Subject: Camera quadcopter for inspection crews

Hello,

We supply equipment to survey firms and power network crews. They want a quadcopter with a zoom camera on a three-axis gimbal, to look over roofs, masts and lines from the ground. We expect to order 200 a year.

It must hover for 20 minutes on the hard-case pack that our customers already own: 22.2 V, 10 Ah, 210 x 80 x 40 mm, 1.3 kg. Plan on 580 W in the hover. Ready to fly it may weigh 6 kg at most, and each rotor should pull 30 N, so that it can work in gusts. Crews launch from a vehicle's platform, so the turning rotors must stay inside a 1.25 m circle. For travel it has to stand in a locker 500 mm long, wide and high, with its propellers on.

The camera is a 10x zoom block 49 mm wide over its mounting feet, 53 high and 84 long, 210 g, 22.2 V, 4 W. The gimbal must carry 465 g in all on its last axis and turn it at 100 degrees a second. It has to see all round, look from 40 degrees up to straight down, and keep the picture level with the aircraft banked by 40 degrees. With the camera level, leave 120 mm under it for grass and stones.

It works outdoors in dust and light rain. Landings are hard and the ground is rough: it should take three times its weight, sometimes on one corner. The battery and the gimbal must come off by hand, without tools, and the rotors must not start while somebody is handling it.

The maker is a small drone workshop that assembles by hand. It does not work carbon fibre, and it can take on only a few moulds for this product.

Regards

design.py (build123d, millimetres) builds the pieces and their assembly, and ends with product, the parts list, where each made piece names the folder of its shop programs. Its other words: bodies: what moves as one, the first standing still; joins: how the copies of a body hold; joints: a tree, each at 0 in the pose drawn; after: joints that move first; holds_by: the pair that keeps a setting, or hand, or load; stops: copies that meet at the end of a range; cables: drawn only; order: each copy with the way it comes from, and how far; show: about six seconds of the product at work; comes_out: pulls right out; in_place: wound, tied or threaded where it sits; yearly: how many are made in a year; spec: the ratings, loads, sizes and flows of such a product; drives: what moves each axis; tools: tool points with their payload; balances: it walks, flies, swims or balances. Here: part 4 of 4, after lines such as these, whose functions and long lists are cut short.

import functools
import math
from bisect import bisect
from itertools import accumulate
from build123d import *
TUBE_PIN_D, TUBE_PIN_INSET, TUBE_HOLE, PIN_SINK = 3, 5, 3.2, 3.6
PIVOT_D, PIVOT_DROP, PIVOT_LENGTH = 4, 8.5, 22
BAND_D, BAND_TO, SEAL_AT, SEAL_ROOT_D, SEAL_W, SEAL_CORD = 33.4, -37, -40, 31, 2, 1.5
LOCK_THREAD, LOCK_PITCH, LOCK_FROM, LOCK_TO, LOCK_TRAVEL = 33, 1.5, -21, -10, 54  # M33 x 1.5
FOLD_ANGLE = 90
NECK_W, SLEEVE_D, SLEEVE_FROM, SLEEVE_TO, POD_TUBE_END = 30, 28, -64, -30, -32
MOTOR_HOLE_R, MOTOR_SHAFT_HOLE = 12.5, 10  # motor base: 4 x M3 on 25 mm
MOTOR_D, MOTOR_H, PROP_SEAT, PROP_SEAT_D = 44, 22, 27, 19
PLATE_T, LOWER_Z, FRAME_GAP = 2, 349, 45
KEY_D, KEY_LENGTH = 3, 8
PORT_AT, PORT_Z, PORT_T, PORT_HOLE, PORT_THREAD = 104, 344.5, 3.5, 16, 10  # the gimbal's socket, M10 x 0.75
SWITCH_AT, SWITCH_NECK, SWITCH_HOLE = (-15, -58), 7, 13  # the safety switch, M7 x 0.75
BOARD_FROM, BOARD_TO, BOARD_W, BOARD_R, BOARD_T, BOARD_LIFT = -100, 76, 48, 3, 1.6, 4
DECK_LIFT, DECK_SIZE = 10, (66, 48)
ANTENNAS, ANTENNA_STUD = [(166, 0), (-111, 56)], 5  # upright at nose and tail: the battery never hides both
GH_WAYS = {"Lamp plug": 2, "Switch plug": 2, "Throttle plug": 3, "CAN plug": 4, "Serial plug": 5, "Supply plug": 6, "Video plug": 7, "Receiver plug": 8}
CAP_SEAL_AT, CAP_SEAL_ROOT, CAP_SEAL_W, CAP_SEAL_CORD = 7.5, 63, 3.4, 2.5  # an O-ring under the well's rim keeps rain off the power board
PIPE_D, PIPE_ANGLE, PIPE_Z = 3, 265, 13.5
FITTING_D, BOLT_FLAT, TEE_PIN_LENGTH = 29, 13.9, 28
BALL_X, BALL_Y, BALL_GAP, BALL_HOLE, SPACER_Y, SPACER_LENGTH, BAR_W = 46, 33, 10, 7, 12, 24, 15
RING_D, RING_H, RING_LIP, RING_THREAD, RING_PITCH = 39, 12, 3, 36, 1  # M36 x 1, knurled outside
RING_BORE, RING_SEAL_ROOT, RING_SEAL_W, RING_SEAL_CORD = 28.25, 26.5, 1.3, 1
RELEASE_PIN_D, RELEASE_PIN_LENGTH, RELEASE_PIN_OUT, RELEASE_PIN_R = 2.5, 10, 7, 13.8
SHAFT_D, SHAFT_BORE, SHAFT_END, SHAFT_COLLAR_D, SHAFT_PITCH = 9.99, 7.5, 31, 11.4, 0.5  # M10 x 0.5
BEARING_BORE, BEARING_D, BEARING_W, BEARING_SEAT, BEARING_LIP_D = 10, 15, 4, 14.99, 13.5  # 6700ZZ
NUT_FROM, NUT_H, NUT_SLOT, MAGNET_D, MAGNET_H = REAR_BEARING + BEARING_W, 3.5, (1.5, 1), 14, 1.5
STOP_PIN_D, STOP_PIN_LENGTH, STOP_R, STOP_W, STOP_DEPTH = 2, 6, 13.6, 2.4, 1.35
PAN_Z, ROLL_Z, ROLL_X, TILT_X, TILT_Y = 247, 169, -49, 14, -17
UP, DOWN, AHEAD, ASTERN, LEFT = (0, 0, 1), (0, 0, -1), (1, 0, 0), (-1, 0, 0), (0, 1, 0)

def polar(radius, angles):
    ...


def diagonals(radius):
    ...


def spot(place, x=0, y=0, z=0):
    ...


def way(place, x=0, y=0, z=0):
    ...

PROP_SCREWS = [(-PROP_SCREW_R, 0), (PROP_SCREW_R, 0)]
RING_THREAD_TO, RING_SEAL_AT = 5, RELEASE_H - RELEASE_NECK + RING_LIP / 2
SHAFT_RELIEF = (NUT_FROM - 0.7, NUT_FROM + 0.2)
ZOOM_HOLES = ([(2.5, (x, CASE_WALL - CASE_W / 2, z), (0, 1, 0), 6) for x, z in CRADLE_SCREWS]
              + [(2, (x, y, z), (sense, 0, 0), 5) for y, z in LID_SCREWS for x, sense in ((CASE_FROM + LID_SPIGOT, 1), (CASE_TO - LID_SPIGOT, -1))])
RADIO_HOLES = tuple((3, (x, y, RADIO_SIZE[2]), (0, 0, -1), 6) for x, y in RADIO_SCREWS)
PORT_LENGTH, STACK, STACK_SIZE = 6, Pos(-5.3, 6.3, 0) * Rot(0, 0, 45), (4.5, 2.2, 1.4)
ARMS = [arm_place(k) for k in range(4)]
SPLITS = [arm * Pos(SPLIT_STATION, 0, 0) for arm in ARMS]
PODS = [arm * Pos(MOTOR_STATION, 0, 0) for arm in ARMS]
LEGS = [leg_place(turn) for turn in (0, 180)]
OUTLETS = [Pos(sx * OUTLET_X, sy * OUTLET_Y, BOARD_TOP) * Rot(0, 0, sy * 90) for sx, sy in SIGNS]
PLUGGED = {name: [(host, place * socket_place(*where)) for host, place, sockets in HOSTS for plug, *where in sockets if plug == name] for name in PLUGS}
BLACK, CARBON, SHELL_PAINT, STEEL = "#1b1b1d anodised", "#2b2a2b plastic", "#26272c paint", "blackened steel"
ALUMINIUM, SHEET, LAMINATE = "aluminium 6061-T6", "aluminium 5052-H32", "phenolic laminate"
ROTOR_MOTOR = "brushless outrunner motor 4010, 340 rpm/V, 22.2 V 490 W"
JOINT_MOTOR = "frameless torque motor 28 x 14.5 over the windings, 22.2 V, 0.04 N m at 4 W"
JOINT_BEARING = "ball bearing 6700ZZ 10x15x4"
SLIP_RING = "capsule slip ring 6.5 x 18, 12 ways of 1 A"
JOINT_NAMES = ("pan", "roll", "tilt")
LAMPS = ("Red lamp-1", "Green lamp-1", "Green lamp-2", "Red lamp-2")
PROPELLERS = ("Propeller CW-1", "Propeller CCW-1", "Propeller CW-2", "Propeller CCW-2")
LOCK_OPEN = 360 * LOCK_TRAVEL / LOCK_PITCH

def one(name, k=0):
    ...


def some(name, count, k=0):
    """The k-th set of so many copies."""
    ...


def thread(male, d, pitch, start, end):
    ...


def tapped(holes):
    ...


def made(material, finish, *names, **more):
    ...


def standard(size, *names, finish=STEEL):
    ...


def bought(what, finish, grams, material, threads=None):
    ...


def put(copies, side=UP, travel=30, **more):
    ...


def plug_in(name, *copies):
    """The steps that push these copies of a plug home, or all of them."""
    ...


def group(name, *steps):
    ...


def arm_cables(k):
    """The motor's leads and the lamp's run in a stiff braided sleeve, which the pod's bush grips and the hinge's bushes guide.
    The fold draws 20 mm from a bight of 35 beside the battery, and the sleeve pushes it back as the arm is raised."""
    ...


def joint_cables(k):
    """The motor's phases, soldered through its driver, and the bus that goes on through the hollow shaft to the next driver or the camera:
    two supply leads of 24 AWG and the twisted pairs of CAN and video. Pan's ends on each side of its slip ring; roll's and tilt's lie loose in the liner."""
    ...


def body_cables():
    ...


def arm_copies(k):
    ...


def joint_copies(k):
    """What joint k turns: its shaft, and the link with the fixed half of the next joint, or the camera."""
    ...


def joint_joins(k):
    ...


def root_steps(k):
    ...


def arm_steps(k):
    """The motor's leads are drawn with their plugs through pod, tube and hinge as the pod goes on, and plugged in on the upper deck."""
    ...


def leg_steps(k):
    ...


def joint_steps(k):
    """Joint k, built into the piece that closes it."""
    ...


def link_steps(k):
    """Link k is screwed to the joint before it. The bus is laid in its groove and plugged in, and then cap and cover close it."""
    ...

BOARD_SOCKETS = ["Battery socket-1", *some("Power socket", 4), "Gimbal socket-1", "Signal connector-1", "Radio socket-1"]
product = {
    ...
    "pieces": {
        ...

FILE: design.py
        **made(ALUMINIUM, BLACK, "Release ring", threads=[thread(False, RING_THREAD, RING_PITCH, (0, 0, 0), (0, 0, RING_THREAD_TO))]),
        **made(ALUMINIUM, "aluminium", "Leg plug"),
        **made("alloy steel 42CrMo4", "nickel", "Joint shaft", threads=[thread(True, BEARING_BORE, SHAFT_PITCH, (0, 0, SHAFT_END), (0, 0, SHAFT_RELIEF[1]))]),
        **made("brass C360", "brass", "Shaft nut", threads=[thread(False, BEARING_BORE, SHAFT_PITCH, (0, 0, 0), (0, 0, NUT_H))]),
        **made("stainless steel 303", "stainless steel", "Cap plug"),
        **made("aluminium 6063-T6", BLACK, "Camera case"),
        **made(SHEET, BLACK, "Pod cover", "Propeller plate", "Hanger", "Pan arm cover", "Roll arm cover"),
        **made("acetal (POM)", "black plastic", "Battery rail"),
        **made("rubber EPDM", "black rubber", "Bumper"),
        **made("copper", "copper", "Shield"),
        **made("FR4", "green plastic", "Power board"),
        # The screws of motors, propellers, frame and gimbal, and the shaft nuts, are set with thread locker
        **standard("ISO7380 M3x6", "Board screw", "Radio screw", "Motor screw"),
        **standard("ISO7380 M3x8", "Lower screw", "Upper screw", "Deck screw", "Spacer screw", "Bar screw", "Release screw", "Socket screw"),
        **standard("ISO7380 M3x10", "Belly screw", "Propeller screw"),
        **standard("ISO7380 M3x12", "Hanger screw", "Controller screw"),
        **standard("ISO7380 M4x20", "Fork bolt"),
        **standard("ISO7380 M2.5x10", "Camera screw", finish="stainless steel"),
        **standard("ISO4762 M3x16", "Block screw"),
        **standard("ISO4762 M3x8", "Shell screw"),
        **standard("ISO4762 M2.5x8", "Pinch screw"),
        **standard("ISO7045 M2x6", "Cover screw", "Strip screw", "Crank screw"),
        **standard("ISO7045 M2x8", "Driver screw"),
        **standard("ISO4762 M1.6x16", "Joint screw", finish="stainless steel"),
        **standard("ISO10642 M2x4", "Cradle screw"),
        **standard("ISO10642 M2x8", "Hub screw", "Back screw"),
        **standard("ISO10642 M2x10", "Bezel screw", finish="stainless steel"),
        **standard("TAPPING 2.2x9.5", "Rail screw"),
        **standard("TAPPING 2.2x6.5", "Cap screw"),
        **standard("INSERT M3x4", "Shell insert", "Door insert", finish="brass"),
        **standard(f"ISO2338 {KEY_D}x{KEY_LENGTH}", "Root key", finish="stainless steel"),
        **standard(f"ISO2338 {PIVOT_D}x{PIVOT_LENGTH}", "Pivot pin", finish="stainless steel"),
        **standard(f"ISO2338 {TUBE_PIN_D}x30", "Barrel pin", finish="stainless steel"),
        **standard(f"ISO2338 {TUBE_PIN_D}x{SLEEVE_D}", "Pod pin"),
        **standard(f"ISO2338 {TUBE_PIN_D}x{TEE_PIN_LENGTH}", "Tee pin"),
        **standard(f"ISO2338 {RELEASE_PIN_D}x{RELEASE_PIN_LENGTH}", "Release pin", finish="stainless steel"),
        **standard(f"ISO2338 {STOP_PIN_D}x{STOP_PIN_LENGTH}", "Stop pin", finish="stainless steel"),
        **standard(f"ISO4035 M{ANTENNA_STUD}", "Antenna nut", finish="stainless steel"),
        # The seals are fitted with silicone grease
        **standard(f"ORING {SEAL_ROOT_D}x{SEAL_CORD}", "Collar seal", finish="black rubber"),
        **standard(f"ORING {RING_SEAL_ROOT}x{RING_SEAL_CORD}", "Ring seal", finish="black rubber"),
        **standard(f"ORING {CAP_SEAL_ROOT}x{CAP_SEAL_CORD}", "Cap seal", finish="black rubber"),
        **dict.fromkeys(("Press nut", "Deck nut"), bought("knurled broaching nut M3 for laminate", "stainless steel", 0.3, "stainless steel 303", tapped([(3, (0, 0, -1.5), UP, 3)]))),
        "Belly sleeve": bought("knurled flanged compression limiter 5 x 3.4 x 6", "brass", 0.7, "brass C360"),
        "Board standoff": bought("knurled broaching standoff M3 x 4 for laminate", "stainless steel", 0.6, "stainless steel 303", tapped([(3, (0, 0, -1.5), UP, BOARD_LIFT + 1.5)])),
        "Frame post": bought("round spacer M3 x 45, tapped", BLACK, 2.6, ALUMINIUM, tapped([(3, (0, 0, 0), UP, 10), (3, (0, 0, FRAME_GAP), DOWN, 10)])),
        "Damper spacer": bought("round spacer M3 x 24, tapped", BLACK, 1.1, ALUMINIUM, tapped([(3, (0, 0, 0), UP, 10), (3, (0, 0, SPACER_LENGTH), DOWN, 10)])),
        "Deck spacer": bought("hexagon spacer M3 x 10, male and female", "brass", 1.7, "brass C360", [thread(True, 3, 0.5, (0, 0, 0), (0, 0, -6)), *tapped([(3, (0, 0, DECK_LIFT), DOWN, 7)])]),
        "Door screw": bought("captive knurled thumb screw M3 x 10", STEEL, 3, "stainless steel 303", [thread(True, 3, 0.5, (0, 0, -6.5), (0, 0, -10))]),
        "Door ferrule": bought("knurled press-in retainer M3 for a captive screw", "stainless steel", 1, "stainless steel 303"),
        "Grommet": bought("cable grommet 13 x 16 x 2", "black rubber", 0.6, "rubber EPDM"),
        "Hinge bush": bought("nylon cable bush 14 x 12.8 x 9", "black plastic", 0.3, "PA6"),
        "Root bush": bought("nylon cable bush 22.5 x 13 x 4", "black plastic", 1.1, "PA6"),
        "Pod bush": bought("split rubber cable grip 13 x 6 x 3.5", "black rubber", 0.4, "rubber EPDM"),
        "Camera bush": bought("nylon cable bush 8 x 6.6 x 3.5", "black plastic", 0.1, "PA6"),
        "Battery buffer": bought("silicone tube 10 x 6, cut to length", "black rubber", 2.5, "silicone"),
        "Battery strap": bought("hook-and-loop strap 12 wide, in two halves", "black fabric", 2, "fabric"),
        "Battery ribbon": bought("self-adhesive pull ribbon 12 wide", "red fabric", 2, "fabric"),
        "Battery foam": bought("self-adhesive foam pad 15 x 10 x 2 with a slip film", "grey foam", 0.05, "foam"),
        "Shaft liner": bought("cable sleeve 7.4 x 6.6, cut to length", "white plastic", 0.3, "PA6"),
        "Phase sleeve": bought("cable sleeve 2.5 x 1.8, cut to length", "white plastic", 0.1, "PA6"),
        "Damper ball": bought("gimbal damper ball 15 mm, 300 g", "black rubber", 1.8, "silicone"),
        "Battery": bought("hard-case lithium polymer battery 6S 22.2 V 10 Ah 25C with protection board and thermistor", "#30343c plastic", 1300, "PC"),
        "Battery socket": bought("XT90PW-M connector, 90 A peak", "yellow plastic", 8, "PA6"),
        "Battery plug": bought("XT90-S anti-spark plug, 90 A peak", "yellow plastic", 9, "PA6"),
        "Power socket": bought("XT30PW-F connector, 30 A peak", "yellow plastic", 1.2, "PA6"),
        "Power plug": bought("XT30U-M plug, 30 A peak", "yellow plastic", 1, "PA6"),
        "Signal connector": bought("JST GH header, 6 ways", "white plastic", 0.2, "PA6"),
        "Radio socket": bought("JST PH header, 2 ways, 2 A", "white plastic", 0.2, "PA6"),
        "Gimbal socket": bought("Molex Micro-Fit header 43650, 2 ways, 8.5 A", "black plastic", 0.5, "PA6"),
        **{name: bought(f"JST GH plug, {ways} ways", "white plastic", round(0.03 * (ways + 1), 2), "PA6") for name, ways in GH_WAYS.items()},
        "Radio plug": bought("JST PH plug, 2 ways, 2 A", "white plastic", 0.1, "PA6"),
        "Gimbal plug": bought("Molex Micro-Fit plug 43645, 2 ways, 8.5 A", "black plastic", 0.4, "PA6"),
        "Motor plug": bought("MR30 plug, 3 ways, 30 A peak", "yellow plastic", 1.5, "PA6"),
        "Antenna plug": bought("MMCX elbow plug", "gold", 0.3, "brass C360"),
        "Bus plug": bought("wire-to-board plug, 6 ways, 4 A on the two supply ways", "black plastic", 0.05, "PA6"),
        "Belly socket": bought("keyed panel socket M10, 10 ways of 2 A", "black plastic", 2.5, "PA6", [thread(True, PORT_THREAD, 0.75, (0, 0, 0), (0, 0, -PORT_LENGTH))]),
        "Socket nut": bought("panel nut M10 x 0.75", "nickel", 1.4, "brass C360", [thread(False, PORT_THREAD, 0.75, (0, 0, 0), (0, 0, 2.5))]),
        "Belly plug": bought("keyed latching elbow plug, 10 ways of 2 A", "black plastic", 1.2, "PA6"),
        "Safety switch": bought("sealed panel push switch M7, 24 V 0.5 A", "black plastic", 3, "PA6", [thread(True, SWITCH_NECK, 0.75, (0, 0, 3), (0, 0, -PLATE_T))]),
        "Switch nut": bought("panel nut M7 x 0.75", "nickel", 0.7, "brass C360", [thread(False, SWITCH_NECK, 0.75, (0, 0, 0), (0, 0, 1.8))]),
        "Flight controller": bought("flight controller 5 V 2.5 W with gyroscopes, accelerometers and barometer", "#3a3d42 plastic", 34, "ABS"),
        "Controller pad": bought("self-adhesive damping pad 40 x 28 x 2", "grey foam", 0.5, "foam"),
        "Radio": bought("radio and video link 2.4 GHz, 12 V 5 W", "aluminium", 48, ALUMINIUM, tapped(RADIO_HOLES)),
        "Antenna": bought("panel-mount stub antenna 2.4 GHz with coaxial lead", "black plastic", 3, "TPE", [thread(True, ANTENNA_STUD, 0.8, (0, 0, 0), (0, 0, -5.5))]),
        "Satellite receiver": bought("satellite receiver with patch antenna, compass and status light, 5 V 0.5 W", "#d8d2c0 plastic", 32, "ABS"),
        "Light pipe": bought("light pipe 3 x 7", "#d8f5dc plastic", 0.1, "PC"),
        "Speed controller": bought("coated brushless speed controller 6S 40 A with lamp output, on a heat spreader", "#1f4f34 plastic", 14, ALUMINIUM),
        "Red lamp": bought("sealed LED navigation lamp, red, 5 V 0.3 W", "red plastic", 0.6, "PC"),
        "Green lamp": bought("sealed LED navigation lamp, green, 5 V 0.3 W", "green plastic", 0.6, "PC"),
        "Motor base": bought(ROTOR_MOTOR, BLACK, 10, ALUMINIUM, tapped([(3, (x, y, 0), UP, 4) for x, y in diagonals(MOTOR_HOLE_R)])),
        "Motor winding": bought(ROTOR_MOTOR, "copper", 58, "copper"),
        "Motor bearing": bought(ROTOR_MOTOR, "stainless steel", 1, "bearing steel 100Cr6"),
        "Motor bell": bought(ROTOR_MOTOR, "#2e2c2c paint", 40, "steel C45", tapped([(3, (x, y, PROP_SEAT), DOWN, 3.5) for x, y in PROP_SCREWS])),
        "Propeller CW": bought("carbon propeller 16 x 5.4, clockwise", CARBON, 24, "PA6-GF30"),
        "Propeller CCW": bought("carbon propeller 16 x 5.4, anticlockwise", CARBON, 24, "PA6-GF30"),
        "Spring contacts": bought("keyed spring-pin connector, 10 ways of 2 A", "gold", 2, "PA6"),
        "Contact plate": bought("keyed target connector for spring pins, 10 ways of 2 A, with stacking header", "green plastic", 1.5, "PA6"),
        "Slip ring case": bought(SLIP_RING, "black plastic", 0.9, "PA6"),
        "Slip ring spindle": bought(SLIP_RING, "black plastic", 0.5, "PA6"),
        "Joint stator": bought(JOINT_MOTOR, "copper", 30, "copper"),
        "Joint rotor": bought(JOINT_MOTOR, "stainless steel", 15, "steel C45"),
        "Bearing outer ring": bought(JOINT_BEARING, "stainless steel", 1.3, "bearing steel 100Cr6"),
        "Bearing inner ring": bought(JOINT_BEARING, "stainless steel", 0.7, "bearing steel 100Cr6"),
        "Wave washer": bought("wave washer for a 15 mm bearing, free height 1.3, 10 N at 0.8", "stainless steel", 0.05, "stainless spring steel 301"),
        "Encoder magnet": bought("encoder ring magnet 14 x 11.4 x 1.5", "stainless steel", 0.6, "steel C45"),
        "Joint driver": bought("servo driver module 22.2 V 2 A with 16-bit magnetic encoder and CAN; supply (5 A) and video loop through", "green plastic", 1.8, "PA6"),
        "Zoom block": bought("10x zoom camera block with inertial sensor, 22.2 V 4 W", "#202022 plastic", 210, "PC", tapped(ZOOM_HOLES)),
        "Lens window": bought("coated glass window 33 x 1.5", "clear", 3.2, "glass"),
    },
    "bodies": {
        "frame": ["Lower plate-1"],
        **{f"arm {k + 1}": arm_copies(k) for k in range(4)},
        **{f"collar {k + 1}": [one("Lock collar", k)] for k in range(4)},
        **{f"rotor {k + 1}": [one("Motor bell", k), PROPELLERS[k], one("Propeller plate", k), *some("Propeller screw", 2, k)] for k in range(4)},
        **{name: joint_copies(k) for k, name in enumerate(JOINT_NAMES)},
    },
    "joins": [
        *[[nut, "Lower plate-1", "press"] for nut in some("Press nut", 8)],
        *[[nut, "Upper plate-1", "press"] for nut in some("Deck nut", 8)],
        *[[sleeve, "Lower shell-1", "press"] for sleeve in some("Belly sleeve", 8) + some("Door ferrule", 2)],
        *[[nut, "Upper plate-1", "press"] for nut in some("Board standoff", 8)],
        *[[bush, "Upper shell-1", "press"] for bush in some("Shell insert", 8)],
        *[[bush, "Tail door-1", "press"] for bush in some("Door insert", 2)],
        *[[socket, "Power board-1", "solder"] for socket in BOARD_SOCKETS],
        *[[one("Power plug", k), one("Power socket", k), "press"] for k in range(4)],
        *[[one(name, k), host, "press"] for name, copies in PLUGGED.items() for k, (host, _) in enumerate(copies)],
        ["Battery plug-1", "Battery socket-1", "press"],
        ["Controller pad-1", "Controller deck-1", "glue"], ["Flight controller-1", "Controller pad-1", "glue"],
        ["Shield-1", "Upper shell-1", "glue"], ["Satellite receiver-1", "Shield-1", "glue"], ["Light pipe-1", "Antenna cap-1", "glue"],
        *[[ring, "Upper plate-1", "snap"] for ring in some("Grommet", 5)], ["Battery ribbon-1", "Battery-1", "glue"],
        *[join for k in range(4) for join in (
            [one("Root block", k), one("Hinge root", k), "clamp"], [one("Root key", k), one("Root block", k), "press"], [one("Pivot pin", k), one("Hinge root", k), "press"],
            [one("Arm tube", k), one("Hinge barrel", k), "glue"], [one("Barrel pin", k), one("Hinge barrel", k), "press"],
            [one("Motor pod", k), one("Arm tube", k), "clamp"], [one("Pod pin", k), one("Motor pod", k), "press"], [LAMPS[k], one("Pod cover", k), "glue"],
            [one("Hinge bush", 2 * k), one("Hinge root", k), "glue"], [one("Hinge bush", 2 * k + 1), one("Hinge barrel", k), "glue"], [one("Pod bush", k), one("Motor pod", k), "press"],
            [one("Root bush", k), one("Hinge root", k), "glue"], [one("Battery foam", k), "Upper plate-1", "glue"],
            [one("Bumper", k), one("Skid", k // 2), "press"], [one("Damper ball", k), one("Damper bar", k // 2), "snap"], [one("Damper ball", k), "Damper plate-1", "snap"])],
        *[join for k in range(2) for join in (
            [one("Leg socket", k), one("Leg tube", k), "clamp"], [one("Leg plug", k), one("Leg tube", k), "glue"], [one("Tee", k), one("Leg tube", k), "glue"], [one("Tee", k), one("Skid", k), "glue"],
            *[[pin, one("Tee", k), "press"] for pin in some("Tee pin", 2, k)], [one("Cap plug", k), one("Joint cap", k), "glue"],
            [one("Stop pin", k), one("Joint housing", k + 1), "press"], ["Battery strap-1", one("Frame post", k + 2), "tie"])],
        ["Contact plate-1", "Pan head-1", "glue"], ["Slip ring case-1", "Shaft liner-1", "glue"], ["Slip ring spindle-1", "Joint driver-1", "glue"], ["Release pin-1", "Release base-1", "press"],
        *[join for k in range(3) for join in joint_joins(k)],
        ["Lens window-1", "Camera bezel-1", "glue"], ["Camera bush-1", "Cradle-1", "glue"],
    ],
    "joints": [
        # A collar is a union nut: it rides on the arm and screws onto the root. It leaves the thread after seven turns, and is slid on until it frees the fold.
        *[joint for k in range(4) for joint in (
            {"name": f"fold {k + 1}", "type": "hinge", "on": "frame", "moves": f"arm {k + 1}", "at": spot(SPLITS[k], z=-PIVOT_DROP), "axis": way(ARMS[k], y=1), "range": [0, FOLD_ANGLE],
             "after": {f"lock {k + 1}": LOCK_OPEN}, "holds_by": [one("Lock collar", k), one("Hinge barrel", k)]},
            {"name": f"lock {k + 1}", "type": "screw", "on": f"arm {k + 1}", "moves": f"collar {k + 1}", "at": spot(SPLITS[k]), "axis": way(ARMS[k], x=1), "pitch": LOCK_PITCH,
             "range": [0, LOCK_OPEN], "comes_out": True},
            {"name": f"rotor {k + 1}", "type": "hinge", "on": f"arm {k + 1}", "moves": f"rotor {k + 1}", "at": spot(PODS[k]), "axis": way(ARMS[k], z=1)})],
        {"name": "pan", "type": "hinge", "on": "frame", "moves": "pan", "at": (0, 0, PAN_Z), "axis": UP, "range": [-330, 330]},
        {"name": "roll", "type": "hinge", "on": "pan", "moves": "roll", "at": (ROLL_X, 0, ROLL_Z), "axis": AHEAD, "range": [-45, 45]},
        {"name": "tilt", "type": "hinge", "on": "roll", "moves": "tilt", "at": (TILT_X, TILT_Y, ROLL_Z), "axis": (0, 1, 0), "range": [-45, 135]},
    ],
    "stops": [{"joint": f"fold {k + 1}", "at": FOLD_ANGLE, "between": [one("Hinge barrel", k), one("Hinge root", k)]} for k in range(4)],
    "drives": [
        *[{"joint": f"rotor {k + 1}", "by": [one("Motor winding", k), one("Motor bell", k)], "rated": 0.35, "peak": 0.6, "speed": 36600} for k in range(4)],
        *[{"joint": name, "by": [one("Joint stator", k), one("Joint rotor", k)], "rated": 0.04, "peak": 0.11, "speed": 100} for k, name in enumerate(JOINT_NAMES)],
    ],
    "tools": [{"on": "Cradle-1", "at": (TILT_X, 0, ROLL_Z), "payload_kg": 0.465}],
    "balances": True,
    # 22.2 V, 32 A hovering, 93 A peak: battery, anti-spark plug (the isolator), shunts on the power board, an XT30 to each 40 A speed controller on the upper deck, an MR30 and three phases through each arm to the motor (22 A peak).
    # The pack's protection board guards this rail in place of a fuse.
    # 22.2 V, 4.3 A peak (three motors of 30 W at 0.11 N m, and the camera): 5 A fuse and Micro-Fit on the power board; belly socket and the release's spring pins (three ways of 2 A a pole);
    # pan driver; slip ring (four ways of 1 A a pole, 2.9 A peak); roll driver, tilt driver and camera in turn.
    # 12 V, 0.4 A: fused converter on the power board and a JST PH, for the radio alone.
    # 5 V, 0.6 A, 2 A at most: fused converter on the power board, to the flight controller with the battery's volts and amps; from there to the satellite receiver. Each speed controller feeds its lamp.
    # Signals: a throttle lead from the flight controller to each speed controller; a serial lead to the radio; a coaxial lead to each antenna; CAN to the gimbal; video from the camera to the radio. Each encoder is on its driver.
    # Stop: the speed controllers get no throttle until the safety switch under the belly is pressed, with the door shut; pressed again it stops them, as does the transmitter's guarded switch. No axis has a brake.
    "cables": [*body_cables(), *[lead for k in range(4) for lead in arm_cables(k)], *[lead for k in range(3) for lead in joint_cables(k)]],
    "order": [
        put("Lower plate-1"), put(some("Press nut", 8)), put(some("Battery rail", 2)), put(some("Rail screw", 6), DOWN), put(["Belly socket-1", "Safety switch-1"]), put(["Socket nut-1", "Switch nut-1"], DOWN),
        *[step for k in range(4) for step in root_steps(k)],
        put(some("Leg bracket", 2) + some("Frame post", 4), UP, 50), put(some("Lower screw", 16), DOWN), put(some("Battery buffer", 2), UP, 50),
        group("power board", put("Power board-1"), put(BOARD_SOCKETS)),
        group("upper deck", put("Upper plate-1"), put(some("Board standoff", 8)), put(some("Deck nut", 8) + some("Battery foam", 4), DOWN), put(some("Grommet", 5), UP, 10), put("Radio-1", DOWN), put(some("Radio screw", 4)),
              put(some("Antenna", 2), DOWN), put(some("Antenna nut", 2)), put(some("Speed controller", 4)), put(some("Controller screw", 8)),
              put("@power board"), put(some("Board screw", 4) + some("Deck spacer", 4)), put("Controller deck-1"), put(some("Deck screw", 4)), put("Controller pad-1"), put("Flight controller-1")),
        put("@upper deck", UP, 40), put(some("Upper screw", 16)),
        *[step for name in ("Supply plug", "Throttle plug", "Switch plug", "Serial plug", "Radio plug", "Antenna plug", "Gimbal plug", "CAN plug", "Video plug") for step in plug_in(name)],
        *[step for k in range(4) for step in arm_steps(k)],
        *[put(one("Power plug", k), way(place, x=1), 10) for k, place in enumerate(OUTLETS)],
        *[step for k in range(2) for step in (put(one("Leg socket", k), way(LEGS[k], z=-1), 40), put(some("Fork bolt", 2, k), way(LEGS[k], x=1)))],
        group("belly", put("Lower shell-1"), put(some("Belly sleeve", 8) + some("Door ferrule", 2), DOWN, 10)), put("@belly", DOWN, 90), put(some("Belly screw", 4), DOWN),
        group("cap", put("Antenna cap-1"), put("Light pipe-1", (*polar(1, [PIPE_ANGLE])[0], 0), 10), put("Cap seal-1", DOWN, 10)),
        group("roof", put("Upper shell-1"), put(some("Shell insert", 8), DOWN, 10), put("Shield-1"), put("Satellite receiver-1"), put("@cap"),
              put(some("Cap screw", 3), DOWN)),
        *plug_in("Receiver plug"), put("@roof", UP, 70), put(some("Shell screw", 8), DOWN, 40),
        *[step for k in range(2) for step in leg_steps(k)],
        group("release", put("Release base-1"), put("Release pin-1", DOWN, 10), put("Spring contacts-1"), put("Ring seal-1"), put("Release ring-1"), put("Damper plate-1"), put(some("Release screw", 4)),
              put(some("Damper ball", 4), DOWN, 15), put(some("Damper bar", 2), DOWN, 10), put(some("Damper spacer", 4)), put(some("Bar screw", 4), DOWN), put("Hanger-1"), put(some("Spacer screw", 4))),
        put("@release", DOWN), put(some("Hanger screw", 4), DOWN), *plug_in("Belly plug"),
        *[step for k in range(3) for step in joint_steps(k)],
        group("bezel", put("Camera bezel-1"), put("Lens window-1", ASTERN, 10)),
        group("camera", put("Camera case-1"), put("Zoom block-1", ASTERN, 95), put("@bezel", AHEAD), put(some("Bezel screw", 4), AHEAD), put("Camera back-1", ASTERN), put(some("Back screw", 4), ASTERN)),
        group("gimbal", put("@pan joint"), *link_steps(0), *link_steps(1),
              put("Cradle-1", LEFT), put(["Camera bush-1", *some("Cradle screw", 4)], LEFT), put("@camera", LEFT, 40), put(some("Camera screw", 4), (0, -1, 0))),
        put("@gimbal", DOWN, 20),
        group("pack", put("Battery-1"), {"put": ["Battery ribbon-1"], "in_place": "wound"}), put("@pack", ASTERN, 240), {"put": ["Battery strap-1"], "in_place": "tied"}, put("Battery plug-1", ASTERN, 50),
        group("door", put("Tail door-1"), put(some("Door insert", 2), DOWN, 10)), put("@door", ASTERN), put(some("Door screw", 2), DOWN),
        *[step for k in range(4) for step in (put(PROPELLERS[k], way(ARMS[k], z=1)), put(one("Propeller plate", k), way(ARMS[k], z=1)), put(some("Propeller screw", 2, k), way(ARMS[k], z=1)))],
    ],
    "show": [
        *[{"move": {**{f"rotor {k + 1}": (-1) ** (k + 1) * turns * 360 for k in range(4)}, "pan": pan, "roll": roll, "tilt": tilt}, "seconds": seconds, "steady": True}
          for turns, pan, roll, tilt, seconds in ((1, 0, 0, 0, 0.5), (4, -70, 0, 35, 0.9), (7, -70, 30, 90, 0.9), (11, 40, -30, 45, 1.1), (14, 40, 0, -20, 0.9), (16, 0, 0, 0, 0.7))],
        {"move": {f"lock {k + 1}": LOCK_OPEN for k in range(4)}, "seconds": 0.6},
        {"move": {f"fold {k + 1}": FOLD_ANGLE for k in range(4)}, "seconds": 1.2},
    ],
    "spec": {"grams": 5400, "volts": 22.2, "watts": 714, "run_hours": 0.27, "loads": [{"on": one("Motor pod", k), "newtons": 30, "way": way(ARMS[k], z=1), "at": spot(PODS[k])} for k in range(4)]},
}
